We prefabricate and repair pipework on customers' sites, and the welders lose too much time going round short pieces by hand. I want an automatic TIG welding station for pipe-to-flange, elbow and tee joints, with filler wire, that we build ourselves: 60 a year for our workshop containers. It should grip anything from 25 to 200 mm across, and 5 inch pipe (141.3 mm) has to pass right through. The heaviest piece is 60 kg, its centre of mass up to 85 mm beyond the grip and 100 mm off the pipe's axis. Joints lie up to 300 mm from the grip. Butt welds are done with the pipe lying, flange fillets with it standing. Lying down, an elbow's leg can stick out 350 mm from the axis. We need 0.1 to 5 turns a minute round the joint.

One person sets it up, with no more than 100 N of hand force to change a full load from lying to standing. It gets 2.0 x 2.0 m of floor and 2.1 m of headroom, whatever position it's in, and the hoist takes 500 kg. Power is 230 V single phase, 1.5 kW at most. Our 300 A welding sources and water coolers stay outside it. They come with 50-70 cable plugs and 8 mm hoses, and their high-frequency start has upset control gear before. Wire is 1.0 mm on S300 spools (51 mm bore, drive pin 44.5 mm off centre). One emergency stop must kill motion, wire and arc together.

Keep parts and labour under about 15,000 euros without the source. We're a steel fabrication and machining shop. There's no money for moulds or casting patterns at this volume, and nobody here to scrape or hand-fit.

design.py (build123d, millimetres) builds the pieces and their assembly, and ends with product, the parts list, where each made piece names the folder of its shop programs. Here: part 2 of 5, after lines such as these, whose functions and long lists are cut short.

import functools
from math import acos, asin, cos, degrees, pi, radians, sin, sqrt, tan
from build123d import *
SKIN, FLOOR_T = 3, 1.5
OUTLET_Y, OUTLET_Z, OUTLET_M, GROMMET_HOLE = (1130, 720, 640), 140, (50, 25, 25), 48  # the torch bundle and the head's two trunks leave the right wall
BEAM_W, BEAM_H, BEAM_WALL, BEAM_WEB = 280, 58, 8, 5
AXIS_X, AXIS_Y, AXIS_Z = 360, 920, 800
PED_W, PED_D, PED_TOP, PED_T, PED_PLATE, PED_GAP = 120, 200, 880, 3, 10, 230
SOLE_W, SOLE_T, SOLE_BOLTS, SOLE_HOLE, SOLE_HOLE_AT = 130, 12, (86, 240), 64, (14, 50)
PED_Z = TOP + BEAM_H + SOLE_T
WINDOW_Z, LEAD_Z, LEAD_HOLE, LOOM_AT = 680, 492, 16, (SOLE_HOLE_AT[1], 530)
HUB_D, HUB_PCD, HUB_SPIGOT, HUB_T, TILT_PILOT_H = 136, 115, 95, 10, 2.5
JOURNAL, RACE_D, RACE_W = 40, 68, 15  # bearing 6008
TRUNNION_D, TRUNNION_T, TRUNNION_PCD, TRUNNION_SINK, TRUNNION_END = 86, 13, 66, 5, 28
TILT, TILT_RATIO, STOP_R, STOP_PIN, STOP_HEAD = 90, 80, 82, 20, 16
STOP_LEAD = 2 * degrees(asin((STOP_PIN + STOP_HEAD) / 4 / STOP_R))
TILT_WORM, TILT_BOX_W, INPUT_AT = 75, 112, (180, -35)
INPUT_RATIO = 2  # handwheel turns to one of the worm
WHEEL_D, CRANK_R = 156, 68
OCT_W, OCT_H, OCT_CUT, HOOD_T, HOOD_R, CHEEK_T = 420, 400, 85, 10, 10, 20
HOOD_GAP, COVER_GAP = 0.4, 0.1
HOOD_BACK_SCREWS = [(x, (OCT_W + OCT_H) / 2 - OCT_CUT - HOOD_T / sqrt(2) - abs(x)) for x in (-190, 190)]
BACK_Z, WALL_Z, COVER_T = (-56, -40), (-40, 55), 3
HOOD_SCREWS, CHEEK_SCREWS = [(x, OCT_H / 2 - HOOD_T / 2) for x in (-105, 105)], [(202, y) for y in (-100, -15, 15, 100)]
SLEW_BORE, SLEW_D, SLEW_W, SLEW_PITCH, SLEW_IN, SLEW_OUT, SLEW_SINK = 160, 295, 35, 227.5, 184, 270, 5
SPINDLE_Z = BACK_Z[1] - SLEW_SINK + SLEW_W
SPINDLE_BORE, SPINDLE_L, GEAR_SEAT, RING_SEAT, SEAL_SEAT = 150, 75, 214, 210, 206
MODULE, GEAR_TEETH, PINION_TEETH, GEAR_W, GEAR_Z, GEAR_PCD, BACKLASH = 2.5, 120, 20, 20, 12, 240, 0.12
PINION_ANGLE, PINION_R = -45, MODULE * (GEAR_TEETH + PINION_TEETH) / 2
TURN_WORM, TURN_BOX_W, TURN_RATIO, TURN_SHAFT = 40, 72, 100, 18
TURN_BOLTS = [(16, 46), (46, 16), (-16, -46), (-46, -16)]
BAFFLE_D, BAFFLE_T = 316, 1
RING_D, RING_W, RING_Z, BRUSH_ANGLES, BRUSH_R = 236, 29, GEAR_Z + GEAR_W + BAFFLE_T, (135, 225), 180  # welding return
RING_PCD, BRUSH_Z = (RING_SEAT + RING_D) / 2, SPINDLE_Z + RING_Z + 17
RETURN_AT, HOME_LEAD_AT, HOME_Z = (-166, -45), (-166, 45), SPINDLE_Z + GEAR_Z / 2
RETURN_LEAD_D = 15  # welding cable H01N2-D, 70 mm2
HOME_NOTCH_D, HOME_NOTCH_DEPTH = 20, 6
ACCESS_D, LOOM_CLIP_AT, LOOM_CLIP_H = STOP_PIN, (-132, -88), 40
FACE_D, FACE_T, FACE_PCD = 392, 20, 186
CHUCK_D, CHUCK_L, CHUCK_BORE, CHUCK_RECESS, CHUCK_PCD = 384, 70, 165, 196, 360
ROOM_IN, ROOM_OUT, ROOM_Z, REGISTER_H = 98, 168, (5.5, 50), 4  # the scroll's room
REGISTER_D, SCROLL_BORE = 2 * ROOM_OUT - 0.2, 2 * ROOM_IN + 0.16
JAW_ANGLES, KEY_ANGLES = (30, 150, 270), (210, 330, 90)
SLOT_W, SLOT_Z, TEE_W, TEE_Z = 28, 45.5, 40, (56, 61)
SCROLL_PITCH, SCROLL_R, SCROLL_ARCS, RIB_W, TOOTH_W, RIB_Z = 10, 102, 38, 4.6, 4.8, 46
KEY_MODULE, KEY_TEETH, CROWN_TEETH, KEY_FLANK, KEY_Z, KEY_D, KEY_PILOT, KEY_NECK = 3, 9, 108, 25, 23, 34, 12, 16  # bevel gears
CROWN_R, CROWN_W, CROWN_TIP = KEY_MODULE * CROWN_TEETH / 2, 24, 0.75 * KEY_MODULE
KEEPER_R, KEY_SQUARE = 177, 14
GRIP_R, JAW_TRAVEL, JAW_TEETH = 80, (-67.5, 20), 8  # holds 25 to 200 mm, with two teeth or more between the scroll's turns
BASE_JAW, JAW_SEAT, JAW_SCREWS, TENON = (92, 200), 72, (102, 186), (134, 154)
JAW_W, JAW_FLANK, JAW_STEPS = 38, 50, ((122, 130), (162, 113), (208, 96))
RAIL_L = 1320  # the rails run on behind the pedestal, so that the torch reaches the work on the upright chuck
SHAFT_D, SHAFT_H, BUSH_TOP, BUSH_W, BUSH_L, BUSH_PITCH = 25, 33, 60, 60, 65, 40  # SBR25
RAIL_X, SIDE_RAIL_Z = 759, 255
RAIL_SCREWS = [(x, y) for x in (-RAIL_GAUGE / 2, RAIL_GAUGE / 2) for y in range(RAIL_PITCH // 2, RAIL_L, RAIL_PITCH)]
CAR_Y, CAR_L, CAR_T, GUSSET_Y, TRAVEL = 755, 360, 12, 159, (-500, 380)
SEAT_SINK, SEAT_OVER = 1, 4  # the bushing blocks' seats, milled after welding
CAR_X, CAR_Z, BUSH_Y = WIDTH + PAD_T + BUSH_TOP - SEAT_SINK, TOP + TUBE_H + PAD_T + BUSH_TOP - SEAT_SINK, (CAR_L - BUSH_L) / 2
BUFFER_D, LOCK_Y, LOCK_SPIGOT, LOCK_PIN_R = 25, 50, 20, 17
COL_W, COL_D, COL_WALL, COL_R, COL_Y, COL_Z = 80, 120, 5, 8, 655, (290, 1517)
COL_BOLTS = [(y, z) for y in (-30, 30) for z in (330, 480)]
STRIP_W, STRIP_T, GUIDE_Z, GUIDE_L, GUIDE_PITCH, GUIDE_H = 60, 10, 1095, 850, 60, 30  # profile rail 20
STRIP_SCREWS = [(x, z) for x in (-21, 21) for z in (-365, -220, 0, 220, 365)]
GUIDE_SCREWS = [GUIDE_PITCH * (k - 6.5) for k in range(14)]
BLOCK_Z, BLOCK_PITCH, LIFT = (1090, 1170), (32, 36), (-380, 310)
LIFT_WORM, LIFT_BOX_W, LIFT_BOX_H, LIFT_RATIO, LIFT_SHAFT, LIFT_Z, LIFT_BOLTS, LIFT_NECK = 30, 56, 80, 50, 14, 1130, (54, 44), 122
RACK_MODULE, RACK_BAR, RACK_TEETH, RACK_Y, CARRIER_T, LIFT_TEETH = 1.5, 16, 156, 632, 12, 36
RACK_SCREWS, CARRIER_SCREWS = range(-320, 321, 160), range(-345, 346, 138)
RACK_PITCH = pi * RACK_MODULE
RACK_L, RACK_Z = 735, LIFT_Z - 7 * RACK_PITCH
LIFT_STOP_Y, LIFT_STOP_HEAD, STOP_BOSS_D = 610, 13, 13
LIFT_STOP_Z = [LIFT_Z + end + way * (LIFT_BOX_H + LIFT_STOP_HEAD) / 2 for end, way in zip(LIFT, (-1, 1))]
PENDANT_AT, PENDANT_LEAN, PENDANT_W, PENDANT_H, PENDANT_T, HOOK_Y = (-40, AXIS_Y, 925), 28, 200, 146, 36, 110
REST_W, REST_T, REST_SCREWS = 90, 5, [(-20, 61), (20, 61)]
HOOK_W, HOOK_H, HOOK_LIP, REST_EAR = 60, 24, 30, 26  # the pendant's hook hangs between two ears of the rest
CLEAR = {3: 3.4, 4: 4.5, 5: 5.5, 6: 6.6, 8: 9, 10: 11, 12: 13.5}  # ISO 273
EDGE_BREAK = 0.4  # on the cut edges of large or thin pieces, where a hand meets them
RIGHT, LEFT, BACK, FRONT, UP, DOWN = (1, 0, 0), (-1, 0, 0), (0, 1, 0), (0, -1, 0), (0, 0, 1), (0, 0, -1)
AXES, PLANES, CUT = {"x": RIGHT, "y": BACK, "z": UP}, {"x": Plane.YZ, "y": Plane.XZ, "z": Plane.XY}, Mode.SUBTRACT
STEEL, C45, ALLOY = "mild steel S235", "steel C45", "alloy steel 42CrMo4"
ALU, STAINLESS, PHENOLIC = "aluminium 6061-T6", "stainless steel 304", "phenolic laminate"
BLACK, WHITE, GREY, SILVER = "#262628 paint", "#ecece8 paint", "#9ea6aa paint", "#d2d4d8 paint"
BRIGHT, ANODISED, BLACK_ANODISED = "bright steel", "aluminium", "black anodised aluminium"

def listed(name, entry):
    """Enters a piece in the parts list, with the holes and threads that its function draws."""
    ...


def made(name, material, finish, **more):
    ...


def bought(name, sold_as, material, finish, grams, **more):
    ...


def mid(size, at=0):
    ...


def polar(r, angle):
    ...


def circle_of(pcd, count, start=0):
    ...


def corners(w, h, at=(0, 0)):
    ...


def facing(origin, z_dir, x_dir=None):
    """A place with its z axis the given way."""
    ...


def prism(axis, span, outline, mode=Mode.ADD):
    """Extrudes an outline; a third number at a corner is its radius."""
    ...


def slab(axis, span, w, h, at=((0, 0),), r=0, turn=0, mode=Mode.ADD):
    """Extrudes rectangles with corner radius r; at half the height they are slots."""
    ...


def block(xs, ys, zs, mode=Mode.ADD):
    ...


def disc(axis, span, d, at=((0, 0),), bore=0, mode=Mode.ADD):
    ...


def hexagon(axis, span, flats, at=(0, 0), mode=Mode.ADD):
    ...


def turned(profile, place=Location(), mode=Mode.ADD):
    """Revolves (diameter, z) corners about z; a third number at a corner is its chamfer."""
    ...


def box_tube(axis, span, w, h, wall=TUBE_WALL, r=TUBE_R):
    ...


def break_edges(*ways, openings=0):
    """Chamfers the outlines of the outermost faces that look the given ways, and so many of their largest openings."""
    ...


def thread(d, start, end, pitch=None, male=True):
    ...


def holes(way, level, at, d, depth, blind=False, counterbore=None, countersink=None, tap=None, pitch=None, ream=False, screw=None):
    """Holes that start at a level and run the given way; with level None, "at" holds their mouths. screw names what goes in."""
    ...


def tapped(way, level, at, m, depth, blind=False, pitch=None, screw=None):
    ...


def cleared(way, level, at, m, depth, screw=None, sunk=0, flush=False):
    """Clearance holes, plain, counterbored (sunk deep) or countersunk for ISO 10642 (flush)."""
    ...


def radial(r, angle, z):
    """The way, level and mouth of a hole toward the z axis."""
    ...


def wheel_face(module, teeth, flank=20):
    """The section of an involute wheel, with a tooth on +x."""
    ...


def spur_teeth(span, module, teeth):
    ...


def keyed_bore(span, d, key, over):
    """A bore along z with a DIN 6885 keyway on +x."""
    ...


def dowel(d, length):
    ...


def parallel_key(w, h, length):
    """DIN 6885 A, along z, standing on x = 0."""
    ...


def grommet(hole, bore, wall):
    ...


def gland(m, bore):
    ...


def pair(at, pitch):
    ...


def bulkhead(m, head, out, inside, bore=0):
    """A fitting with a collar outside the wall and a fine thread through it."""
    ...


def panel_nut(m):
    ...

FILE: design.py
@bought("Mains inlet", "circular panel inlet 2-pole and earth, 250 V 16 A, 20 mm fixing", "PA6", "blue plastic", 20)
def make_mains_inlet():
    with BuildPart() as fitting:
        bulkhead(20, 28, 16, 22)
        disc("z", (4, 16), 20, mode=CUT)
        disc("z", (4, 14), 2.5, circle_of(10, 3))
    return fitting.part


@bought("Switch nut", "panel nut M22 x 1.5", "brass", "nickel", 10)
def make_switch_nut():
    return panel_nut(22)


@bought("Socket nut", "panel nut M30 x 1.5", "PA6", "black plastic", 4)
def make_socket_nut():
    return panel_nut(30)


@bought("Union nut", "panel nut M14 x 1.5", "brass", "nickel", 7)
def make_union_nut():
    return panel_nut(14)


@bought("Bundle gland nut", "panel nut M50 x 1.5", "PA6", "black plastic", 5)
def make_bundle_gland_nut():
    return panel_nut(OUTLET_M[0])


@bought("Trunk gland nut", "panel nut M25 x 1.5", "PA6", "black plastic", 2)
def make_trunk_gland_nut():
    return panel_nut(OUTLET_M[1])


@bought("Inlet nut", "panel nut M20 x 1.5", "PA6", "black plastic", 2)
def make_inlet_nut():
    return panel_nut(20)


# ---------------------------------------------------------------- pedestals and tilt gear
@made("Pedestal sole", STEEL, WHITE)
def make_pedestal_sole():
    with BuildPart() as sole:
        slab("z", (-SOLE_T, 0), SOLE_W, BEAM_W, r=3)
        disc("z", (-SOLE_T, 0), SOLE_HOLE, [SOLE_HOLE_AT], mode=CUT)  # cable way
        cleared(DOWN, 0, corners(*SOLE_BOLTS), 12, SOLE_T, "Pedestal screw")
        holes(DOWN, 0, pair((0, 0), SOLE_BOLTS[1]), 8, SOLE_T, ream=True)
    return sole.part


def pedestal_fold(height):
    """A channel that opens toward +x."""
    x, y, t = PED_W / 2, PED_D / 2, PED_T
    prism("z", (0, height), [(x, -y), (x, t - y), (t - x, t - y, t), (t - x, y - t, t), (x, y - t), (x, y), (-x, y, 2 * t), (-x, -y, 2 * t)])


@made("Left pedestal shell", STEEL, WHITE)
def make_left_pedestal_shell():
    with BuildPart() as shell:
        pedestal_fold(PED_TOP - PED_Z)
        window = (WINDOW_Z - PED_Z, PED_TOP - PED_Z)  # the tilt reducer stands in it
        block(mid(PED_W), (PED_T - PED_D / 2, PED_D / 2), window, CUT)
        block((-PED_W / 2, 2 * PED_T - PED_W / 2), mid(PED_D), window, CUT)
        disc("x", (-PED_W / 2, 0), LEAD_HOLE, [(0, LEAD_Z - PED_Z)], mode=CUT)
        sill = shell.edges().filter_by(Plane.XY).filter_by_position(Axis.Z, *mid(1, window[0]))
        chamfer(sill.filter_by(lambda edge: edge.length > 1.5 * PED_T), EDGE_BREAK)
        break_edges(RIGHT, UP)
        jamb, side = [(2 * PED_T - PED_W / 2, y - PED_D / 2) for y in (0, PED_T)], EDGE_BREAK * sqrt(2)
        slab("z", window, side, side, jamb, turn=45, mode=CUT)
    return shell.part


@made("Right pedestal shell", STEEL, WHITE)
def make_right_pedestal_shell():
    with BuildPart() as shell:
        pedestal_fold(PED_TOP - PED_Z - PED_T)
        break_edges(RIGHT)
    return shell.part


@made("Pedestal cap", STEEL, WHITE)
def make_pedestal_cap():
    with BuildPart() as cap:
        x, y = PED_W / 2, PED_D / 2
        prism("z", (-PED_T, 0), [(x, -y), (x, y), (-x, y, 2 * PED_T), (-x, -y, 2 * PED_T)])
    return cap.part


def bearing_plate(top):
    block((0, PED_PLATE), mid(PED_D - 2 * PED_T - 0.1), (PED_Z - AXIS_Z, top - AXIS_Z))
    disc("x", (0, PED_PLATE), HUB_SPIGOT, mode=CUT)


@made("Left bearing plate", STEEL, WHITE)
def make_left_bearing_plate():
    with BuildPart() as plate:
        bearing_plate(PED_TOP)
        cleared(LEFT, PED_PLATE, circle_of(HUB_PCD, 4, 45), 8, PED_PLATE)
        disc("x", (0, PED_PLATE), GROMMET_HOLE, [(LOOM_AT[0], LOOM_AT[1] - AXIS_Z)], mode=CUT)
        break_edges(UP, BACK)
    return plate.part


@made("Right bearing plate", STEEL, WHITE)
def make_right_bearing_plate():
    with BuildPart() as plate:
        bearing_plate(PED_TOP - PED_T)
        tapped(RIGHT, 0, circle_of(HUB_PCD, 4, 45), 8, PED_PLATE)
        tapped(RIGHT, 0, [polar(STOP_R, 270 + STOP_LEAD), polar(STOP_R, 270 - TILT - STOP_LEAD)], 10, PED_PLATE, screw="Tilt stop screw")
    return plate.part


@bought("Loom grommet", "rubber grommet for a 48 hole, wall 10", "rubber", "black rubber", 18)
def make_loom_grommet():
    return grommet(GROMMET_HOLE, 40, PED_PLATE)


@bought("Lead grommet", "strain relief grommet for a 16 hole, wall 3, that grips a 7 mm lead", "rubber", "grey rubber", 2)
def make_lead_grommet():
    return grommet(LEAD_HOLE, 7, PED_T)


@made("Bearing flange", C45, "blackened steel")
def make_bearing_flange():
    with BuildPart() as flange:
        end, spigot, seat = TILT_PILOT_H + 0.5 - PED_PLATE, HUB_SPIGOT - 0.06, RACE_D + 0.01  # H7: the standing ring slides in by hand
        turned([(seat, HUB_T, 0.8), (HUB_D, HUB_T, 0.8), (HUB_D, 0), (spigot, 0), (spigot, end, 0.8), (RACE_D - 6, end), (RACE_D - 6, HUB_T - RACE_W), (seat, HUB_T - RACE_W)])
        cleared(DOWN, HUB_T, circle_of(HUB_PCD, 4, 45), 8, HUB_T, "Flange screw", flush=True)
    return flange.part


TRUNNION_BEARING = "sealed ball bearing 6008-2RS, 40 x 68 x 15, static 11.6 kN"


def ball_race(seat, side):
    """The row of balls is a ridge on the inner ring, in the outer ring's groove"""
    d, half, middle = (RACE_D + JOURNAL) / 2 + side * 0.05, 3.5, HUB_T - RACE_W / 2
    with BuildPart() as race:
        turned([(seat, HUB_T - RACE_W), (seat, HUB_T), (d, HUB_T), (d, middle + half), (d + 2 * half, middle), (d, middle - half), (d, HUB_T - RACE_W)])
    return race.part


@bought("Trunnion bearing outer ring", TRUNNION_BEARING, "bearing steel", "ground steel", 115)
def make_trunnion_bearing_outer_ring():
    return ball_race(RACE_D, 1)


@bought("Trunnion bearing inner ring", TRUNNION_BEARING, "bearing steel", "ground steel", 80)
def make_trunnion_bearing_inner_ring():
    return ball_race(JOURNAL, -1)


SHOULDER_Z = PED_GAP - HUB_T - OCT_W / 2 + TRUNNION_SINK
TRUNNION_L, TILT_KEY_Z, TILT_KEY_L = PED_GAP + PED_PLATE + TILT_BOX_W - OCT_W / 2 + TRUNNION_SINK, 92, 80


def trunnion(end):
    flange, seat = TRUNNION_D - 0.06, JOURNAL + 0.01  # k6
    turned([(0, 0), (flange, 0, 0.8), (flange, TRUNNION_T, 0.5), (JOURNAL + 7, TRUNNION_T), (JOURNAL + 7, SHOULDER_Z), (seat, SHOULDER_Z), (seat, SHOULDER_Z + RACE_W + 3, 1), *end])
    cleared(DOWN, TRUNNION_T, circle_of(TRUNNION_PCD, 6, 30), 8, TRUNNION_T, "Trunnion screw, thread lock", sunk=8)


@made("Drive trunnion", ALLOY, BRIGHT)
def make_drive_trunnion():
    with BuildPart() as shaft:
        trunnion([(TRUNNION_END - 0.03, SHOULDER_Z + RACE_W + 3), (TRUNNION_END - 0.03, TRUNNION_L, 1), (0, TRUNNION_L)])
        slab("x", (TRUNNION_END / 2 - 4, TRUNNION_END), TILT_KEY_L, 8, [(0, TILT_KEY_Z)], r=4, turn=90, mode=CUT)  # DIN 6885
    return shaft.part


@made("Idle trunnion", ALLOY, BRIGHT)
def make_idle_trunnion():
    with BuildPart() as shaft:
        trunnion([(0, SHOULDER_Z + RACE_W + 3)])
    return shaft.part


@bought("Trunnion key", "parallel key DIN6885 A 8 x 7 x 80", "steel", BRIGHT, 34)
def make_trunnion_key():
    return parallel_key(8, 7, TILT_KEY_L)


def worm_room(centres, width, worm_d, worm_span, hub):
    """The inside of a worm reducer: output along z, the worm along x, under it by the centre distance."""
    disc("z", mid(worm_d + 2, -width / 2), 2 * centres - worm_d + 1, mode=CUT)
    disc("z", (-width - 5, 0), hub + 0.1, mode=CUT)
    disc("x", (worm_span[0] - 0.1, worm_span[1] + 0.1), worm_d + 0.1, [(-centres, -width / 2)], mode=CUT)


def worm_wheel(centres, width, worm_d, hub):
    disc("z", mid(worm_d + 1.8, -width / 2), 2 * centres - worm_d - 1)
    disc("z", (-width, 0), hub)


TILT_REDUCER = f"self-locking worm reducer size 75, 80:1, 250 N m, with a {INPUT_RATIO}:1 right-angle input gearbox"
TILT_WORM_D, TILT_HUB, INPUT_SHAFT, INPUT_CENTRES = 30, 45, 14, TILT_WORM + INPUT_AT[1]
INPUT_PINION, INPUT_GEAR = [2 * INPUT_CENTRES * share / (1 + INPUT_RATIO) - 0.2 for share in (1, INPUT_RATIO)]


@bought("Tilt reducer", TILT_REDUCER, "aluminium", SILVER, 6500)
def make_tilt_reducer():
    with BuildPart() as case:
        w, middle = TILT_BOX_W, -TILT_BOX_W / 2
        slab("z", (-w, 0), 172, 198, [(0, -19)], r=8)
        slab("z", (-w, 7 - w), 156, 182, [(0, -19)], r=8, mode=CUT)
        for turn in (45, 135):
            slab("z", (1 - w, 7 - w), 208, 5, turn=turn)
        slab("z", (1 - w, 7 - w), 5, 60, [(x, -84) for x in (-40, 0, 40)])
        disc("z", (-w, 7 - w), 140)
        disc("z", (-w - 3, -w), HUB_SPIGOT, bore=62)
        disc("z", (0, TILT_PILOT_H), HUB_SPIGOT - 0.04, bore=62)  # centres it in the bore that holds the bearing flange
        disc("z", (-w, 6 - w), 8, circle_of(HUB_PCD, 8, 22.5)[3:] + circle_of(HUB_PCD, 8, 22.5)[:1], mode=CUT)
        slab("y", (76, 80), 150, 6, [(0, z) for z in range(-92, -15, 12)], mode=CUT)
        disc("x", (86, 140), 70, [(-TILT_WORM, middle)])
        slab("x", (118, 132), 88, 100, [(-TILT_WORM, middle)], r=10)
        slab("z", mid(96, middle), 76, 112, [(INPUT_AT[0] - 2, -63)], r=14)
        disc("z", mid(104, middle), 50, [INPUT_AT])
        worm_room(TILT_WORM, w, TILT_WORM_D, (-70, 200), TILT_HUB)
        disc("x", mid(22, INPUT_AT[0]), INPUT_GEAR + 2, [(-TILT_WORM, middle)], mode=CUT)
        disc("z", mid(20.2, middle), INPUT_PINION + 2, [INPUT_AT], mode=CUT)
        disc("z", (-w, -15), INPUT_SHAFT + 4.1, [INPUT_AT], mode=CUT)
        tapped(DOWN, 0, circle_of(HUB_PCD, 4, 45), 8, 17, blind=True)
        tapped(UP, -w, REST_SCREWS, 6, 13, blind=True)
    return case.part


@bought("Tilt worm wheel", TILT_REDUCER, "bronze", BRIGHT, 2300)
def make_tilt_worm_wheel():
    with BuildPart() as wheel:
        worm_wheel(TILT_WORM, TILT_BOX_W, TILT_WORM_D, TILT_HUB)
        keyed_bore((-TILT_BOX_W, 0), TRUNNION_END, 8, 3.3)
    return wheel.part


@bought("Tilt worm", TILT_REDUCER, "steel", BRIGHT, 1300)
def make_tilt_worm():
    with BuildPart() as worm:
        disc("x", (-70, 200), TILT_WORM_D)
        disc("x", mid(20, INPUT_AT[0]), INPUT_GEAR)
    return worm.part


WHEEL_SEAT, WHEEL_HUB = -TILT_BOX_W - 2, 24


@bought("Tilt input shaft", TILT_REDUCER, "steel", BRIGHT, 350)
def make_tilt_input_shaft():
    with BuildPart() as shaft:
        disc("z", mid(20, -TILT_BOX_W / 2), INPUT_PINION)
        disc("z", (WHEEL_SEAT, -16), INPUT_SHAFT + 4)
        disc("z", (WHEEL_SEAT - WHEEL_HUB + 1, WHEEL_SEAT), INPUT_SHAFT)
        block((0, INPUT_SHAFT / 2 + 2), mid(5), (WHEEL_SEAT - 20, WHEEL_SEAT - 2))
        tapped(UP, WHEEL_SEAT - WHEEL_HUB + 1, [(0, 0)], 6, 14, blind=True)
    return shaft.part


@bought("Handwheel", "spoked handwheel 160, bore 14 with keyway, with revolving handle", "cast iron", "chrome", 1100)
def make_handwheel():
    with BuildPart() as wheel:
        turned([(0, 0), (32, 0, 1), (38, WHEEL_HUB, 1), (0, WHEEL_HUB)])
        with Locations((0, 0, 34)):
            Torus(WHEEL_D / 2 - 9, 9)
        with Locations((0, 0, 24)), PolarLocations(41, 3):
            Box(58, 14, 7, rotation=(0, -20, 0))
        turned([(0, 36), (11, 36), (11, 52), (13, 56), (16, 100), (14, 118, 2), (0, 118)], Pos(CRANK_R, 0))
        keyed_bore((0, WHEEL_HUB), INPUT_SHAFT, 5, 2.3)
    return wheel.part


@bought("Shaft end washer", "large washer DIN440 M6, 22 x 2", "steel", "zinc steel", 5)
def make_shaft_end_washer():
    with BuildPart() as washer:
        disc("z", (0, 2), 22)
        cleared(DOWN, 2, [(0, 0)], 6, 2, "Shaft end screw, thread lock")
    return washer.part


# ---------------------------------------------------------------- pendant (x across its face, y up it)
PENDANT = "teach pendant 24 V with 7 inch screen, keys, jog wheel and two-channel emergency stop"
HORN_AT = (PENDANT_W / 2 - 16, PENDANT_H + 6)


@bought("Pendant", PENDANT, "ABS", "#2a2a2c plastic", 750)
def make_pendant():
    with BuildPart() as case:
        x = PENDANT_W / 2
        prism("z", (-PENDANT_T, -2), [(22 - x, -4, 8), (x - 22, -4, 8), (x, 6, 8), (x, PENDANT_H, 6), (-x, PENDANT_H, 16), (-x, 6, 8)])
        for grip in ((x - 30, x + 2), (-x - 2, 30 - x)):
            prism("x", grip, [(14, -6), (14, -64, 2), (22, -62), (32, -53), (112, -42, 5), (122, -28), (122, -6)])
            disc("x", grip, 26, [(44 + 19 * k, -61.5 + 2.6 * k) for k in range(4)], mode=CUT)
        disc("z", (-64, -6), 26, [(side * (x + 11), 44 + 19 * k) for side in (-1, 1) for k in range(4)], mode=CUT)
        turned([(0, 2), (30, 2, 2), (30, -36), (26, -66, 4), (0, -66)], Pos(*HORN_AT))
        turned([(0, 0), (22, 0), (20, 16), (11, 52), (0, 52)], facing((-70, 0, -16), FRONT))
        prism("x", mid(HOOK_W), [(HOOK_Y + HOOK_H, -PENDANT_T), *[(y, -PENDANT_T - REST_T - 4.5) for y in (HOOK_Y + HOOK_H, HOOK_Y - HOOK_LIP)], *[(y, -PENDANT_T - REST_T - 0.5) for y in (HOOK_Y - HOOK_LIP, HOOK_Y)], (HOOK_Y, -PENDANT_T)])  # hook
    return case.part


@bought("Pendant keypad", PENDANT, "ABS", "#b8b9bf plastic", 60)
def make_pendant_keypad():
    with BuildPart() as keypad:
        x = PENDANT_W / 2 - 2
        prism("z", (-2, 0), [(21 - x, -2, 6), (x - 21, -2, 6), (x, 8, 6), (x, PENDANT_H - 14), (x - 34, PENDANT_H - 14, 6), (x - 34, PENDANT_H - 2), (-x, PENDANT_H - 2, 14), (-x, 8, 6)])
        slab("z", (-2, 0), 128, 90, [(-4, 76)], mode=CUT)
        slab("z", (0, 2), 16, 12, [(-83, 42 + 17 * k) for k in range(5)] + [(79, 42 + 17 * k) for k in range(4)], r=2)
    return keypad.part


@bought("Pendant screen", PENDANT, "glass", "#d8dadc plastic", 90)
def make_pendant_screen():
    with BuildPart() as screen:
        slab("z", (-2, -0.8), 128, 90, [(-4, 76)])
    return screen.part


@bought("Jog wheel", PENDANT, "ABS", "black plastic", 10)
def make_jog_wheel():
    with BuildPart() as knob:
        turned([(0, 0), (28, 0), (26, 8, 1), (0, 8)])
    return knob.part


@bought("Emergency stop button", PENDANT, "ABS", "#d81e2c plastic", 15)
def make_emergency_stop_button():
    with BuildPart() as button:
        turned([(0, 2), (16, 2), (16, 5), (27, 5), (27, 12, 3), (0, 12)])
    return button.part


REST_X = AXIS_X - PED_GAP - PED_PLATE - TILT_BOX_W
REST_FOOT = 50


def rest_point(up, depth):
    """(x, z) from the middle of the reducer's face, of a point behind the pendant's face."""
    s, c = sin(radians(PENDANT_LEAN)), cos(radians(PENDANT_LEAN))
    return PENDANT_AT[0] - REST_X + up * s + depth * c, PENDANT_AT[2] - AXIS_Z + up * c - depth * s


def rest_knee(x, depth):
    u, v = rest_point(0, depth)
    return x, v + (x - u) / tan(radians(PENDANT_LEAN))


@made("Pendant rest", STEEL, WHITE)
def make_pendant_rest():
    with BuildPart() as rest:
        near, far, top = PENDANT_T, PENDANT_T + REST_T, HOOK_Y + REST_EAR
        prism("y", mid(REST_W), [(0, REST_FOOT), (*rest_knee(0, far), REST_T), rest_point(top, far), rest_point(top, near), (*rest_knee(-REST_T, near), 2 * REST_T), (-REST_T, REST_FOOT)])
        prism("y", mid(HOOK_W + 1), [rest_point(HOOK_Y, far + 1), rest_point(top + 1, far + 1), rest_point(top + 1, near - 1), rest_point(HOOK_Y, near - 1)], CUT)
        cleared(RIGHT, -REST_T, REST_SCREWS, 6, REST_T, "Rest screw")
    return rest.part


# ---------------------------------------------------------------- rotator
def octagon(span):
    x, y, r = OCT_W / 2, OCT_H / 2, HOOD_R + HOOD_T
    half = [(x, OCT_CUT - y), (x, y - OCT_CUT), (x - OCT_CUT, y, r), (OCT_CUT - x, y, r)]
    prism("z", span, half + [(-corner[0], -corner[1], *corner[2:]) for corner in half])


PINION_AT = polar(PINION_R, PINION_ANGLE)
POST_SCREWS = pair((0, 0), 20)


@made("Rotator back plate", STEEL, SILVER)
def make_rotator_back_plate():
    with BuildPart() as plate:
        back, front = BACK_Z
        octagon(BACK_Z)
        disc("z", BACK_Z, ACCESS_D, circle_of(CHUCK_PCD, 3), mode=CUT)  # the way to the chuck's screws
        holes(UP, back, [(x, side * y) for side in (1, -1) for x, y in HOOD_BACK_SCREWS], 4.8, front - back, screw="Hood screw")
        disc("z", BACK_Z, SLEW_PITCH + 16.5, mode=CUT)
        disc("z", (front - SLEW_SINK, front), SLEW_D + 0.1, mode=CUT)
        disc("z", BACK_Z, 32, [PINION_AT], mode=CUT)
        slab("z", BACK_Z, 2 * TRUNNION_SINK + 2, 48, [(x, 0) for x in mid(OCT_W)], r=4, mode=CUT)  # clears the trunnions' flanges
        tapped(DOWN, front - SLEW_SINK, circle_of(SLEW_OUT, 12), 10, front - back - SLEW_SINK)
        holes(DOWN, front, [(PINION_AT[0] + x, PINION_AT[1] + y) for x, y in TURN_BOLTS], 7.5, front - back, screw="Turn reducer screw")  # wide, to set the mesh
        holes(UP, back, [tuple(Vector(BRUSH_R + x, y).rotate(Axis.Z, angle))[:2] for angle in BRUSH_ANGLES for x, y in POST_SCREWS], CLEAR[6], front - back, screw="Post screw")
        tapped(DOWN, front, [RETURN_AT], 25, front - back, pitch=1.5)
        tapped(DOWN, front, [HOME_LEAD_AT], 12, front - back, pitch=1.5)
        tapped(DOWN, front, [LOOM_CLIP_AT], 8, front - back)
    return plate.part


@made("Rotator cheek", STEEL, SILVER)
def make_rotator_cheek():
    with BuildPart() as cheek:
        x, y = OCT_W / 2, OCT_H / 2 - OCT_CUT
        prism("z", WALL_Z, [(x, -y), (x, y), (x - CHEEK_T, y - CHEEK_T), (x - CHEEK_T, CHEEK_T - y)])
        disc("x", (x - TRUNNION_SINK, x), TRUNNION_D, mode=CUT)
        tapped(LEFT, x - TRUNNION_SINK, circle_of(TRUNNION_PCD, 6), 8, CHEEK_T - TRUNNION_SINK)
        holes(LEFT, x, [(-STOP_R, 0)], STOP_PIN, CHEEK_T, ream=True)
        tapped(DOWN, WALL_Z[1], CHEEK_SCREWS, 4, 7, blind=True)
    return cheek.part


@made("Rotator hood", STEEL, SILVER)
def make_rotator_hood():
    """Comes off to grease the gears and to lift out a brush on its post."""
    with BuildPart() as hood:
        x, y, slant = OCT_W / 2, OCT_H / 2, HOOD_T / sqrt(2)
        half = [(x - OCT_CUT - HOOD_T * tan(pi / 8), y - HOOD_T, HOOD_R), *[(x - HOOD_GAP - k, y - OCT_CUT + HOOD_GAP - k) for k in (slant, 0)], (x - OCT_CUT, y, HOOD_R + HOOD_T)]
        prism("z", WALL_Z, half + [(-corner[0], *corner[1:]) for corner in reversed(half)])
        tapped(DOWN, WALL_Z[1], HOOD_SCREWS, 4, 7, blind=True)
        tapped(UP, WALL_Z[0], HOOD_BACK_SCREWS, 4, 11, blind=True)
    return hood.part


@made("Rotator cover", STEEL, "#dcdcd8 paint")
def make_rotator_cover():
    """One of two halves, which slide out from behind the face plate."""
    with BuildPart() as cover:
        octagon((0, COVER_T))
        disc("z", (0, COVER_T), SEAL_SEAT + 4, mode=CUT)
        block(mid(OCT_W), (-OCT_H / 2, COVER_GAP), (0, COVER_T), CUT)
        holes(DOWN, COVER_T, HOOD_SCREWS + [(side * x, y) for side in (1, -1) for x, y in CHEEK_SCREWS if y > 0], 4.8, COVER_T, screw="Cover screw, thread lock")
        break_edges(UP, DOWN)
    return cover.part


@bought("Access plug", "rubber blanking plug for a 20 hole", "rubber", "black rubber", 4)
def make_access_plug():  # three in the back plate, one in the left cheek's spare pin hole
    with BuildPart() as plug:
        turned([(0, -10), (ACCESS_D + 0.3, -10, 1), (ACCESS_D + 0.3, 0), (ACCESS_D + 5, 0), (ACCESS_D + 5, 2, 0.5), (0, 2)])
    return plug.part


@bought("Loom clip", "lined cable clip 38 mm on an M8 stud", "steel", "zinc steel", 70)
def make_loom_clip():
    with BuildPart() as clip:
        disc("z", (-12, 0), 8)
        hexagon("z", (0, LOOM_CLIP_H - 20), 13)
        disc("y", mid(20), 46, [(0, LOOM_CLIP_H)], bore=38)
        thread(8, (0, 0, 0), (0, 0, -12))
    return clip.part


MAIN_BEARING = "bolted crossed roller bearing 160 x 295 x 35, static 173 kN"


def roller_track(side):
    """The outer ring's V, or the row of rollers as a ridge on the inner ring."""
    d, half = SLEW_PITCH + side * 0.5, 14 / sqrt(2)
    return [(d, SLEW_W), (d, SLEW_W / 2 + half), (max(d, SLEW_PITCH) + 2 * half, SLEW_W / 2), (d, SLEW_W / 2 - half), (d, 0)]


@bought("Main bearing outer ring", MAIN_BEARING, "bearing steel", "ground steel", 6546)
def make_main_bearing_outer_ring():
    with BuildPart() as race:
        turned([(SLEW_D, 0, 1.75), (SLEW_D, SLEW_W, 1.75), *roller_track(1)])
        cleared(DOWN, SLEW_W, circle_of(SLEW_OUT, 12), 10, SLEW_W, "Main bearing screw", sunk=10.8)
    return race.part


@bought("Main bearing inner ring", MAIN_BEARING, "bearing steel", "ground steel", 4854)
def make_main_bearing_inner_ring():
    with BuildPart() as race:
        turned([(SLEW_BORE, 0, 1.75), (SLEW_BORE, SLEW_W, 1.75), *roller_track(-1)])
        tapped(DOWN, SLEW_W, circle_of(SLEW_IN, 12), 10, SLEW_W)
    return race.part

@made("Spindle", C45, BRIGHT)
def make_spindle():
    with BuildPart() as spindle:
        pilot, nose, gear, ring_seat, flange = SLEW_BORE - 0.03, CHUCK_BORE - 0.06, GEAR_SEAT - 0.06, RING_SEAT + 0.09, GEAR_PCD + 20
        turned([(SPINDLE_BORE, -10, 0.5), (pilot, -10, 1), (pilot, 0), (GEAR_SEAT - 2, 0), (GEAR_SEAT - 2, 2), (flange, 2), (flange, GEAR_Z, 0.5), (gear, GEAR_Z), (gear, RING_Z - 2, 0.8),
                (ring_seat, RING_Z - 2), (ring_seat, RING_Z + RING_W, 1), (SEAL_SEAT, RING_Z + RING_W), (SEAL_SEAT, SPINDLE_L, 0.5), (nose, SPINDLE_L), (nose, SPINDLE_L + 6, 1), (SPINDLE_BORE, SPINDLE_L + 6, 1)])
        cleared(DOWN, SPINDLE_L, circle_of(SLEW_IN, 12), 10, SPINDLE_L, "Spindle screw", sunk=15)
        tapped(DOWN, SPINDLE_L, circle_of(FACE_PCD, 6, 15), 8, 16, blind=True)
        tapped(DOWN, GEAR_Z, circle_of(GEAR_PCD, 6), 8, GEAR_Z - 2)
        disc("z", (0, GEAR_Z), HOME_NOTCH_D, [polar((flange + HOME_NOTCH_D) / 2 - HOME_NOTCH_DEPTH, BRUSH_ANGLES[0])], mode=CUT)  # home mark
    return spindle.part


@made("Ring gear", ALLOY, BRIGHT)
def make_ring_gear():
    with BuildPart() as gear:
        spur_teeth((0, GEAR_W), MODULE, GEAR_TEETH)
        disc("z", (0, GEAR_W), GEAR_SEAT, mode=CUT)
        cleared(DOWN, GEAR_W, circle_of(GEAR_PCD, 6), 8, GEAR_W, "Gear screw", sunk=9)
        tapped(DOWN, GEAR_W, circle_of(GEAR_PCD, 3, 30), 6, GEAR_W)  # for jacking it off
        tapped(DOWN, GEAR_W, circle_of(RING_PCD, 6, 15), 4, 12, blind=True)
    return gear.part


def proximity_switch(m, pitch, ahead, behind):
    """A threaded barrel that looks along z, with its lock nut under z = 0."""
    with BuildPart() as switch:
        disc("z", (-behind, ahead), m)
        hexagon("z", (-m / 3, 0), 1.45 * m)
        thread(m, (0, 0, 0), (0, 0, ahead), pitch)
    return switch.part


@bought("Chuck home switch", "inductive proximity switch M8 x 1, long barrel, 24 V, range 2 mm", "brass", "nickel", 25)
def make_chuck_home_switch():
    return proximity_switch(8, 1, BRUSH_R + 15 - GEAR_PCD / 2 - 11.5, 5)


@made("Turn pinion", ALLOY, BRIGHT)
def make_turn_pinion():
    with BuildPart() as pinion:
        spur_teeth((0, GEAR_W), MODULE, PINION_TEETH)
        keyed_bore((0, GEAR_W), TURN_SHAFT, 6, 2.8)
    return pinion.part


TURN_REDUCER = "self-locking worm reducer size 40, 100:1, 29 N m, with keyed output shaft and 60 mm servo flange"
TURN_WORM_D, SERVO_FACE, SERVO, SERVO_PCD = 22, -66, 60, 70
PINION_Z = SPINDLE_Z + GEAR_Z - BACK_Z[0] - 1.5  # clear of the baffle


@bought("Turn reducer", TURN_REDUCER, "aluminium", SILVER, 1400)
def make_turn_reducer():
    with BuildPart() as case:
        worm = (-TURN_WORM, -TURN_BOX_W / 2)
        slab("z", (-TURN_BOX_W, 0), 106, 124, [(0, -9)], r=16)
        disc("z", (-TURN_BOX_W - 3, -TURN_BOX_W), 60)
        slab("x", (SERVO_FACE, -40), SERVO + 2, SERVO + 2, [worm], r=4)
        worm_room(TURN_WORM, TURN_BOX_W, TURN_WORM_D, (-58, 40), 30)
        disc("x", (SERVO_FACE, SERVO_FACE + 4), 50, [worm], mode=CUT)
        disc("x", (SERVO_FACE, -50), 20, [worm], mode=CUT)
        tapped(RIGHT, SERVO_FACE, [(worm[0] + y, worm[1] + z) for y, z in circle_of(SERVO_PCD, 4, 45)], 5, 10, blind=True)
        tapped(DOWN, 0, TURN_BOLTS, 6, 12, blind=True)
    return case.part


@bought("Turn output shaft", TURN_REDUCER, "steel", BRIGHT, 950)
def make_turn_output_shaft():
    with BuildPart() as shaft:
        end = PINION_Z + GEAR_W - 0.5
        worm_wheel(TURN_WORM, TURN_BOX_W, TURN_WORM_D, 30)
        turned([(0, 0), (25, 0), (25, PINION_Z), (TURN_SHAFT - 0.03, PINION_Z), (TURN_SHAFT - 0.03, end, 0.5), (0, end)])
        block((0, TURN_SHAFT / 2 + 2.5), mid(5.95), (PINION_Z, end - 1))
        tapped(DOWN, end, [(0, 0)], 6, 14, blind=True)
    return shaft.part


def keyed_stub(span, d, key, mode=Mode.ADD):
    """A motor's shaft along z with its key, or the room for them."""
    disc("z", span, d, mode=mode)
    block((0, d / 2 + 0.4 * key), mid(key), (max(span[0], 8), span[1]), mode)


@bought("Turn worm", TURN_REDUCER, "steel", BRIGHT, 250)
def make_turn_worm():
    with BuildPart() as worm:
        disc("z", (-58 - SERVO_FACE, 40 - SERVO_FACE), TURN_WORM_D)
        keyed_stub((8, 30), 14, 5, CUT)
    return worm.part


SERVO_MOTOR = "AC servo motor 230 V 400 W, 1.27 N m, 3000 rpm, 17-bit encoder, flange 60"


@bought("Servo motor", SERVO_MOTOR, "aluminium", "black paint", 1050)
def make_servo_motor():
    with BuildPart() as motor:
        slab("z", (-7, 0), SERVO, SERVO, r=4)
        slab("z", (-96, -7), SERVO, SERVO, r=4)
        disc("z", (-96, -7), 15, circle_of(SERVO_PCD + 4, 4, 45), mode=CUT)
        disc("z", (-122, -96), 56)
        disc("z", (0, 3), 50)
        slab("y", (26, 42), 16, 16, [(0, -80), (0, -108)], r=2)
        disc("z", (-100, 3), 14.1, mode=CUT)
        disc("z", (-80.1, -19.9), 33, mode=CUT)
        cleared(UP, -7, circle_of(SERVO_PCD, 4, 45), 5, 7, "Servo screw")
    return motor.part


@bought("Servo rotor", SERVO_MOTOR, "steel", BRIGHT, 350)
def make_servo_rotor():
    with BuildPart() as rotor:
        keyed_stub((-99, 30), 14, 5)
        disc("z", (-80, -20), 32)
    return rotor.part


@made("Grease baffle", STAINLESS, "stainless steel")
def make_grease_baffle():
    """Turns between gear and return ring: it keeps grease off the brushes' track, and their dust out of the mesh."""
    with BuildPart() as baffle:
        disc("z", (-BAFFLE_T, 0), BAFFLE_D, bore=RING_SEAT + 0.6)
        holes(DOWN, 0, circle_of(RING_PCD, 6, 15), 5, BAFFLE_T)
    return baffle.part


@made("Return ring", "copper", "copper")
def make_return_ring():
    """Shrunk on, so that the welding current passes straight from the spindle into it."""
    with BuildPart() as part:
        turned([(RING_SEAT, 0, 0.8), (RING_D, 0, 0.5), (RING_D, RING_W, 0.5), (RING_SEAT, RING_W, 0.8)])
        cleared(DOWN, RING_W, circle_of(RING_PCD, 6, 15), 4, RING_W, "Return ring screw", flush=True)
    return part.part


POST_H = BRUSH_Z - 13 - BACK_Z[1]
HOLDER_SCREWS = pair((0, 0), 44)


@made("Brush post", PHENOLIC, "brown plastic")
def make_brush_post():  # keeps the welding current out of the housing and the bearings
    with BuildPart() as post:
        slab("z", (0, POST_H), 30, 60)
        tapped(UP, 0, POST_SCREWS, 6, 18, blind=True)
        tapped(LEFT, 15, [(0, HOME_Z - BACK_Z[1])], 8, 30, pitch=1)
        tapped(DOWN, POST_H, HOLDER_SCREWS, 6, 18, blind=True)
    return post.part


BRUSH = "welding return brush 40 x 20, copper-graphite, 160 A, in a sprung brass holder"


@bought("Brush holder", BRUSH, "brass", "brass", 260)
def make_brush_holder():
    with BuildPart() as holder:
        block((120, 166), mid(46), mid(26))
        block((166, 190), mid(22), mid(26))
        block((166, 194), mid(60), (-13, -8))
        block((120, 160), mid(40.2), mid(20.2), CUT)
        disc("x", (160, 184), 14, mode=CUT)
        cleared(DOWN, -8, [(BRUSH_R + x, y) for x, y in HOLDER_SCREWS], 6, 5, "Holder screw, thread lock")
    return holder.part


@bought("Return brush", BRUSH, "graphite", "#5a4038 paint", 150)
def make_return_brush():
    with BuildPart() as brush:
        block((110, 152), mid(40), mid(20))
        disc("z", mid(20), RING_D, mode=CUT)
    return brush.part


@bought("Brush spring", BRUSH, "stainless steel", "stainless steel", 5)
def make_brush_spring():
    with BuildPart() as spring:
        disc("x", (152, 184), 12, bore=10)
    return spring.part


@bought("Return gland", "cable gland M25", "PA6", "black plastic", 20)
def make_return_gland():
    return gland(25, RETURN_LEAD_D)


@bought("Spindle seal", "V-ring lip seal for a 206 shaft, NBR", "rubber NBR", "black rubber", 25)
def make_spindle_seal():
    with BuildPart() as seal:
        bore = SEAL_SEAT - 0.6  # it grips the spindle, and its lip is drawn 0.8 into the cover
        turned([(bore, 0), (SEAL_SEAT + 10, 0), (SEAL_SEAT + 10, -3.5), (SEAL_SEAT + 5, -4), (SEAL_SEAT + 15, -7), (SEAL_SEAT + 14, -7.8), (bore, -5)])
    return seal.part


@made("Face plate", STEEL, BRIGHT)
def make_face_plate():
    with BuildPart() as plate:
        disc("z", (0, FACE_T), FACE_D, bore=CHUCK_BORE)
        disc("z", (FACE_T, FACE_T + REGISTER_H), REGISTER_D, bore=CHUCK_BORE)  # the chuck's register
        cleared(DOWN, FACE_T + REGISTER_H, circle_of(FACE_PCD, 6, 15), 8, FACE_T + REGISTER_H, "Face plate screw", sunk=12)
        cleared(UP, 0, circle_of(CHUCK_PCD, 3), 12, FACE_T, "Chuck screw, thread lock", sunk=12.5)
    return plate.part


# ---------------------------------------------------------------- three-jaw scroll chuck
CHUCK_STEEL = "#b4aa9e steel"
WELDING_CHUCK = "three-jaw self-centring welding chuck 380, bore 165, with hardened scroll, bevel pinions and base jaws"
OILER_AT = polar(160, 208)


@bought("Chuck body", WELDING_CHUCK, "ductile iron", CHUCK_STEEL, 24100)
def make_chuck_body():  # back cover and the pinions' keeper screws drawn in one with it
    with BuildPart() as body:
        turned([(2 * ROOM_OUT, 0), (CHUCK_D, 0), (CHUCK_D, CHUCK_L, 1.5), (CHUCK_RECESS, CHUCK_L), (CHUCK_RECESS, CHUCK_L - 3), (CHUCK_BORE, CHUCK_L - 3),
                (CHUCK_BORE, REGISTER_H + 0.3), (2 * ROOM_OUT, REGISTER_H + 0.3)])
        disc("z", ROOM_Z, 2 * ROOM_OUT, bore=2 * ROOM_IN, mode=CUT)
        for angle in JAW_ANGLES:
            slab("z", (SLOT_Z, CHUCK_L), 140, SLOT_W, [polar(135, angle)], turn=angle, mode=CUT)
            slab("z", TEE_Z, 140, TEE_W, [polar(135, angle)], turn=angle, mode=CUT)
        for angle in KEY_ANGLES:
            holes(*radial(CHUCK_D / 2, angle, KEY_Z), KEY_D, CHUCK_D / 2 - ROOM_OUT + 2)
            holes(*radial(ROOM_IN, angle, KEY_Z), KEY_PILOT, 9, blind=True)
        disc("z", (0, KEY_Z - KEY_D / 2 + 2.5), 6, [polar(KEEPER_R, angle) for angle in KEY_ANGLES])
        tapped(UP, 0, circle_of(CHUCK_PCD, 3), 12, 24, blind=True)
        holes(DOWN, CHUCK_L, [OILER_AT], 8, CHUCK_L - ROOM_Z[1])
    return body.part


@bought("Chuck oiler", WELDING_CHUCK, "brass", "brass", 3)
def make_chuck_oiler():
    with BuildPart() as oiler:
        turned([(0, -10), (8, -10, 0.5), (8, 0), (4, 0), (3, -1), (0, -0.4)])
    return oiler.part


def scroll_arc(k, offset):
    """Start, middle and end of the k-th sixth of a turn of the six-centre spiral."""
    step = SCROLL_PITCH / 6
    return [Vector(polar(step, 60 * k + 120)) + Vector(polar(SCROLL_R + k * step + offset, 60 * k + part)) for part in (0, 30, 60)]


def tapered(section, far, near):
    """Bevel teeth along z: their section at the crown's pitch radius shrinks toward the origin."""
    return loft([(Pos(0, 0, CROWN_R) * section).scale(r / CROWN_R, about=(0, 0, 0)) for r in (near, far)], ruled=True, mode=Mode.PRIVATE)


@bought("Scroll", WELDING_CHUCK, "case-hardened steel", BRIGHT, 6000)
def make_scroll():
    with BuildPart() as scroll:
        pitch, inner, rim, back = KEY_MODULE * KEY_TEETH / 2, CROWN_R - CROWN_W, 2 * ROOM_OUT - 1, KEY_Z + KEY_NECK / 2 + 0.1  # it runs on the pinions' necks
        tip, root = pitch - CROWN_TIP, pitch + 1.25 * KEY_MODULE
        turned([(SCROLL_BORE, back), (2 * inner - 8, back), (2 * inner - 8, KEY_Z + root), (2 * inner, KEY_Z + root), (2 * inner, KEY_Z + tip * inner / CROWN_R),
                (2 * CROWN_R, KEY_Z + tip), (2 * CROWN_R, KEY_Z + root + 0.5), (rim, KEY_Z + root + 0.5), (rim, RIB_Z), (SCROLL_BORE, RIB_Z)])
        with BuildSketch(Plane.XY.offset(RIB_Z)):
            with BuildLine():
                for k in range(SCROLL_ARCS):
                    for offset in mid(RIB_W):
                        ThreePointArc(*scroll_arc(k, offset))
                Line(*[scroll_arc(0, offset)[0] for offset in mid(RIB_W)])
                Line(*[scroll_arc(SCROLL_ARCS - 1, offset)[2] for offset in mid(RIB_W)])
            make_face()
        extrude(amount=ROOM_Z[1] - RIB_Z - 0.1, dir=UP)
        flank = [(x, pi * KEY_MODULE / 4 + (pitch - x) * tan(radians(KEY_FLANK))) for x in (tip - 0.5, root)]
        with BuildSketch(mode=Mode.PRIVATE) as section:
            Polygon(*flank, *[(x, -y) for x, y in reversed(flank)], align=None)
        gap = facing((0, 0, KEY_Z), RIGHT, UP) * tapered(section.face(), CROWN_R + 1, inner - 1)
        with PolarLocations(0, CROWN_TEETH):
            add(gap, mode=CUT)
    return scroll.part


@bought("Chuck pinion", WELDING_CHUCK, "case-hardened steel", "blackened steel", 290)
def make_chuck_pinion():
    with BuildPart() as pinion:
        journal, pilot, end, (near, far) = KEY_D - 0.06, KEY_PILOT - 0.15, CHUCK_D / 2 - 2, mid(6.2, KEEPER_R)
        turned([(0, ROOM_IN - 8), (pilot, ROOM_IN - 8, 0.8), (pilot, ROOM_IN + 0.5), (KEY_NECK, ROOM_IN + 0.5, 0.5), (KEY_NECK, CROWN_R), (KEY_NECK + 3, CROWN_R), (KEY_NECK + 3, ROOM_OUT), (journal, ROOM_OUT, 0.5),
                (journal, near), (journal - 5.4, near), (journal - 5.4, far), (journal, far), (journal, end, 0.5), (0, end)])
        add(tapered(wheel_face(KEY_MODULE, KEY_TEETH, KEY_FLANK), CROWN_R, CROWN_R - CROWN_W))
        slab("z", (end - 14, end), KEY_SQUARE, KEY_SQUARE, r=1.6, mode=CUT)
    return pinion.part


def base_jaw(number):
    """Each jaw's teeth stand a third of the scroll's pitch further out than the last one's."""
    with BuildPart() as jaw:
        half, under = SLOT_W / 2 - 0.04, ROOM_Z[1] + 0.1
        block(BASE_JAW, (-half, half), (under, JAW_SEAT))
        block(BASE_JAW, mid(TEE_W - 1), (TEE_Z[0] + 0.04, TEE_Z[1] - 0.04))
        block(TENON, mid(TEE_W), (JAW_SEAT - 3.5, JAW_SEAT), CUT)
        first = SCROLL_R + SCROLL_PITCH * (1.5 + number / 3)
        with BuildSketch(Plane.XY.offset(under)):  # the flanks suit the scroll's widest and tightest turns
            for k in range(JAW_TEETH):
                near, far = mid(TOOTH_W, first + k * SCROLL_PITCH)
                with BuildLine():
                    hollow = RadiusArc((near - half ** 2 / 2 / ROOM_OUT, half), (near - half ** 2 / 2 / ROOM_OUT, -half), ROOM_OUT)
                    crown = RadiusArc((far - half ** 2 / 2 / ROOM_IN, half), (far - half ** 2 / 2 / ROOM_IN, -half), ROOM_IN)
                    Line(hollow @ 0, crown @ 0)
                    Line(hollow @ 1, crown @ 1)
                make_face()
        extrude(amount=under - RIB_Z - 0.3, dir=DOWN)
        tapped(DOWN, JAW_SEAT, [(r, 0) for r in JAW_SCREWS], 12, JAW_SEAT - RIB_Z)
    return jaw.part


@bought("Base jaw A", WELDING_CHUCK, "case-hardened steel", CHUCK_STEEL, 540)
def make_base_jaw_a():
    return base_jaw(0)


@bought("Base jaw B", WELDING_CHUCK, "case-hardened steel", CHUCK_STEEL, 540)
def make_base_jaw_b():
    return base_jaw(1)


@bought("Base jaw C", WELDING_CHUCK, "case-hardened steel", CHUCK_STEEL, 540)
def make_base_jaw_c():
    return base_jaw(2)


@made("Top jaw", ALLOY, CHUCK_STEEL)
def make_top_jaw():
    with BuildPart() as jaw:
        y, (end, low) = JAW_W / 2, JAW_STEPS[-1]
        cheek = GRIP_R + (y - 5) / tan(radians(JAW_FLANK))
        prism("z", (JAW_SEAT, JAW_STEPS[0][1]), [(GRIP_R, -5), (cheek, -y, 12), (end, -y, 16), (end, y, 16), (cheek, y, 12), (GRIP_R, 5)])
        for (start, _), (_, height) in zip(JAW_STEPS, JAW_STEPS[1:]):
            block((start, end), mid(JAW_W), (height, JAW_STEPS[0][1]), CUT)
        block((TENON[0] + 0.1, TENON[1] - 0.1), mid(SLOT_W - 2), (JAW_SEAT - 3, JAW_SEAT))
        for r, height, screw in ((JAW_SCREWS[0], JAW_STEPS[0][1], "Inner jaw screw"), (JAW_SCREWS[1], low, "Outer jaw screw")):
            cleared(DOWN, height, [(r, 0)], 12, height - JAW_SEAT, screw, sunk=13)
    return jaw.part


WORK_Z = JAW_STEPS[0][1] - 18


@bought("Workpiece", "tacked stainless pipe fitting DN100 with flanges", "stainless steel", "stainless steel", 9000, prop=True)
def make_workpiece():
    with BuildPart() as work:
        turned([(96, 0), (2 * GRIP_R, 0, 1), (2 * GRIP_R, 20, 1), (116, 20), (112, 34), (104, 36), (104, 168), (194, 168, 1), (194, 188, 1), (132, 188), (130, 196), (104, 198),
                (104, 254), (118, 256), (118, 272), (150, 272, 1), (150, 286, 1), (134, 286), (134, 284), (100, 284), (100, 258), (92, 256), (92, 250), (96, 248)])
        holes(DOWN, 188, circle_of(164, 8, 28), 12, 20, countersink=17)
    return work.part


# ---------------------------------------------------------------- column travel
ROUND_GUIDE = f"supported round rail SBR25, {RAIL_L} long, with open linear ball bushing blocks SBR25UU"


@bought("Round rail", ROUND_GUIDE, "steel", "chrome", 6930)
def make_round_rail():
    with BuildPart() as rail:
        half = [(27.5, 0), (27.5, 6), (10.5, 6), (4, 17), (4, 23)]
        prism("y", (0, RAIL_L), half + [(-x, z) for x, z in reversed(half)])
        disc("y", (0, RAIL_L), SHAFT_D, [(0, SHAFT_H)])
        cleared(DOWN, 6, RAIL_SCREWS, 6, 6, "Rail screw")
    return rail.part


def bushing_mouth():
    prism("y", mid(BUSH_L), [(-13, 12), (13, 12), (4, 26), (-4, 26)], CUT)


@bought("Bushing block", ROUND_GUIDE, "aluminium", ANODISED, 260)
def make_bushing_block():
    with BuildPart() as housing:
        block(mid(BUSH_W), mid(BUSH_L), (14, BUSH_TOP))
        disc("y", mid(BUSH_L - 2), 40, [(0, SHAFT_H)], mode=CUT)
        disc("y", mid(BUSH_L), 37, [(0, SHAFT_H)], mode=CUT)  # retaining rings drawn as lips
        bushing_mouth()
        tapped(DOWN, BUSH_TOP, corners(BUSH_PITCH, BUSH_PITCH), 6, 12, blind=True)
    return housing.part


@bought("Ball bushing", ROUND_GUIDE, "steel", "blackened steel", 190)
def make_ball_bushing():
    with BuildPart() as bushing:
        disc("y", mid(BUSH_L - 2), 40, [(0, SHAFT_H)], bore=SHAFT_D + 0.04)
        bushing_mouth()
    return bushing.part


@bought("Travel buffer", "rubber bush 25 x 20, bonded to a steel sleeve of bore 10", "rubber", "black rubber", 11)
def make_travel_buffer():
    with BuildPart() as buffer:
        turned([(0, 0), (BUFFER_D, 0, 1), (BUFFER_D, 20, 1), (0, 20)])
        holes(DOWN, 20, [(0, 0)], 10.2, 20, screw="Travel stop screw")
    return buffer.part


@made("Carriage top", STEEL, "#b4c0c6 paint")
def make_carriage_top():
    with BuildPart() as plate:
        block((RAIL_X - CAR_X - BUSH_W / 2 - 1, 0), mid(CAR_L), (0, CAR_T))
        slab("z", (0, SEAT_SINK), BUSH_W + 2 * SEAT_OVER + 20, BUSH_L + 2 * SEAT_OVER + 20, [(RAIL_X - CAR_X - 10, y) for y in mid(2 * BUSH_Y + 20)], r=9, mode=CUT)
        for y in (-BUSH_Y, BUSH_Y):
            cleared(DOWN, CAR_T, corners(BUSH_PITCH, BUSH_PITCH, (RAIL_X - CAR_X, y)), 6, CAR_T, "Bushing screw, thread lock", sunk=6.5)
    return plate.part


@made("Carriage side", STEEL, "#b4c0c6 paint")
def make_carriage_side():
    with BuildPart() as plate:
        rail = SIDE_RAIL_Z - CAR_Z
        block((0, CAR_T), mid(CAR_L), (rail - BUSH_W / 2 - 3, CAR_T))
        slab("x", (0, CAR_T), 150, 150, [(55, -120)], r=20, mode=CUT)
        slab("x", (0, SEAT_SINK), BUSH_L + 2 * SEAT_OVER + 20, BUSH_W + 2 * SEAT_OVER + 20, [(y, rail - 10) for y in mid(2 * BUSH_Y + 20)], r=9, mode=CUT)
        for y in (-BUSH_Y, BUSH_Y):
            cleared(LEFT, CAR_T, corners(BUSH_PITCH, BUSH_PITCH, (y, rail)), 6, CAR_T, "Side bushing screw")
        tapped(LEFT, CAR_T, [(COL_Y - CAR_Y + y, z - CAR_Z) for y, z in COL_BOLTS], 10, CAR_T)
        holes(LEFT, CAR_T, [(LOCK_Y, rail)], LOCK_SPIGOT, CAR_T, ream=True)
        holes(LEFT, CAR_T, [(LOCK_Y, rail - LOCK_PIN_R)], 5.5, CAR_T)
    return plate.part


@made("Carriage gusset", STEEL, "#b4c0c6 paint")
def make_carriage_gusset():
    with BuildPart() as gusset:
        prism("y", mid(CAR_T), [(0, 0), (-68, 0), (-68, -115, 6), (0, -160)])
    return gusset.part


@made("Rail clamp", C45, "blackened steel")
def make_rail_clamp():
    """Hooks behind the round rail and floats in the carriage, so that the lever's force stays out of the ball bushings."""
    with BuildPart() as clamp:
        plate, spigot = BUSH_TOP - SEAT_SINK - SHAFT_H - SHAFT_D / 2, LOCK_SPIGOT - 0.08
        turned([(0, -22.5), (46, -22.5), (46, plate - 1, 1), (spigot, plate - 1), (spigot, plate + CAR_T, 0.8), (0, plate + CAR_T)])
        holes(BACK, -23, [(0, 0.3 - SHAFT_D / 2)], SHAFT_D + 0.5, 46)
        tapped(DOWN, plate + CAR_T, [(0, 0)], 10, plate + CAR_T + 2, blind=True)
        holes(DOWN, plate - 1, [(LOCK_PIN_R, 0)], 5, 10, blind=True, ream=True)
    return clamp.part


@listed("Clamp pin", {"bought": "ISO2338 5x20"})
def make_clamp_pin():
    return dowel(5, 20)


@bought("Travel lock lever", "clamping lever M10 x 30 with brass tip", "zinc", "black paint", 130)
def make_travel_lock_lever():
    with BuildPart() as lever:
        turned([(0, 0), (10, 0, 1), (10, 30), (20, 30), (20, 62, 2), (0, 62)])
        prism("y", mid(12), [(0, 48), (78, 62, 3), (78, 72, 3), (0, 60)])
        thread(10, (0, 0, 2), (0, 0, 30))
    return lever.part


# ---------------------------------------------------------------- column and lift
@made("Column", STEEL, WHITE)
def make_column():
    with BuildPart() as column:
        box_tube("z", [z - GUIDE_Z for z in COL_Z], COL_W, COL_D, COL_WALL, COL_R)
        bolts = [(y, z - GUIDE_Z) for y, z in COL_BOLTS]
        holes(LEFT, COL_W / 2, bolts, 18, COL_WALL, countersink=18 + 2 * EDGE_BREAK)  # the way to the screws inside
        cleared(LEFT, COL_WALL - COL_W / 2, bolts, 10, COL_WALL, "Column screw, thread lock")
        tapped(BACK, -COL_D / 2, STRIP_SCREWS, 5, COL_WALL)
        tapped(LEFT, COL_W / 2, [(RACK_Y - COL_Y + RACK_BAR, RACK_Z - GUIDE_Z + z) for z in CARRIER_SCREWS], 5, COL_WALL)
        holes(LEFT, COL_W / 2, [(LIFT_STOP_Y - COL_Y, z - GUIDE_Z) for z in LIFT_STOP_Z], STOP_BOSS_D, COL_WALL)
        break_edges(DOWN, openings=1)
    return column.part


@made("Stop boss", STEEL, WHITE)
def make_stop_boss():
    with BuildPart() as boss:
        turned([(0, -14), (STOP_BOSS_D - 0.1, -14, 0.5), (STOP_BOSS_D - 0.1, 0, 0.5), (0, 0)])
        tapped(DOWN, 0, [(0, 0)], 8, 14)
    return boss.part


@made("Column cap", STEEL, WHITE)
def make_column_cap():
    with BuildPart() as cap:
        slab("z", (0, SKIN), COL_W, COL_D, r=COL_R)
    return cap.part


@made("Guide strip", STEEL, "zinc steel")
def make_guide_strip():
    with BuildPart() as strip:
        block(mid(STRIP_W), (-STRIP_T, 0), mid(GUIDE_L))
        cleared(BACK, -STRIP_T, STRIP_SCREWS, 5, STRIP_T, "Strip screw", flush=True)
        tapped(BACK, -STRIP_T, [(0, z) for z in GUIDE_SCREWS], 5, STRIP_T)
        break_edges(UP, DOWN)
    return strip.part


def rail_section(w, h, waist, play=0):
    half = [(w / 2 + play, 0), (w / 2 + play, 0.35 * h + play), (waist / 2 + play, 0.5 * h), (waist / 2 + play, 0.62 * h), (w / 2 + play, 0.77 * h - play), (w / 2 + play, h + play)]
    return half + [(-y, z) for y, z in reversed(half)]


LIFT_GUIDE = "profile rail and carriage 20, standard, 850 long, 17.8 kN"


@bought("Lift rail", LIFT_GUIDE, "bearing steel", "ground steel", 1880)
def make_lift_rail():
    with BuildPart() as rail:
        prism("x", mid(GUIDE_L), rail_section(20, 17.5, 14.6))
        holes(DOWN, 17.5, [(x, 0) for x in GUIDE_SCREWS], 6, 17.5, counterbore=(9.5, 8.5), screw="Lift rail screw")
    return rail.part


@bought("Lift block", LIFT_GUIDE, "bearing steel", "ground steel", 300)
def make_lift_block():
    with BuildPart() as carriage:
        block(mid(50.5), mid(44), (4.6, GUIDE_H))
        block(mid(77.5), mid(42), (4.6, GUIDE_H - 1))
        prism("x", mid(77.5), rail_section(20, 17.5, 14.6, 0.03), CUT)
        tapped(DOWN, GUIDE_H, corners(*reversed(BLOCK_PITCH)), 5, 6.5, blind=True)
    return carriage.part


RACK_GAPS = [(k - RACK_TEETH / 2) * RACK_PITCH for k in range(RACK_TEETH + 1)]


@made("Lift rack", C45, "blackened steel")
def make_lift_rack():
    with BuildPart() as rack:
        block((0, RACK_BAR), mid(RACK_BAR), mid(RACK_L))
        slope, line = tan(radians(20)), RACK_BAR - RACK_MODULE
        flank = [(x, RACK_PITCH / 4 + BACKLASH / 2 + x * slope) for x in (RACK_MODULE, -1.25 * RACK_MODULE)]
        with BuildSketch(Plane.XZ):
            Polygon(*flank, *[(x, -z) for x, z in reversed(flank)], align=None)
        gap = extrude(amount=RACK_BAR / 2, both=True, mode=Mode.PRIVATE)
        with Locations(*[(line, 0, z) for z in RACK_GAPS]):
            add(gap, mode=CUT)
        cleared(BACK, -RACK_BAR / 2, [(CARRIER_T / 2, z) for z in RACK_SCREWS], 5, RACK_BAR, "Rack screw")
    return rack.part


@made("Rack carrier", STEEL, "blackened steel")
def make_rack_carrier():
    with BuildPart() as bar:
        block((0, CARRIER_T), mid(RACK_BAR), mid(RACK_L))
        cleared(LEFT, CARRIER_T, [(0, z) for z in CARRIER_SCREWS], 5, CARRIER_T, "Carrier screw")
        tapped(BACK, -RACK_BAR / 2, [(CARRIER_T / 2, z) for z in RACK_SCREWS], 5, RACK_BAR)
    return bar.part


@made("Lift pinion", ALLOY, "blackened steel")
def make_lift_pinion():
    with BuildPart() as pinion:
        spur_teeth((0, RACK_BAR), RACK_MODULE, LIFT_TEETH)
        keyed_bore((0, RACK_BAR), LIFT_SHAFT, 5, 2.3)
    return pinion.part


LIFT_REDUCER = "self-locking worm reducer size 30, 50:1, 17 N m, with keyed output shaft and NEMA 23 adapter"
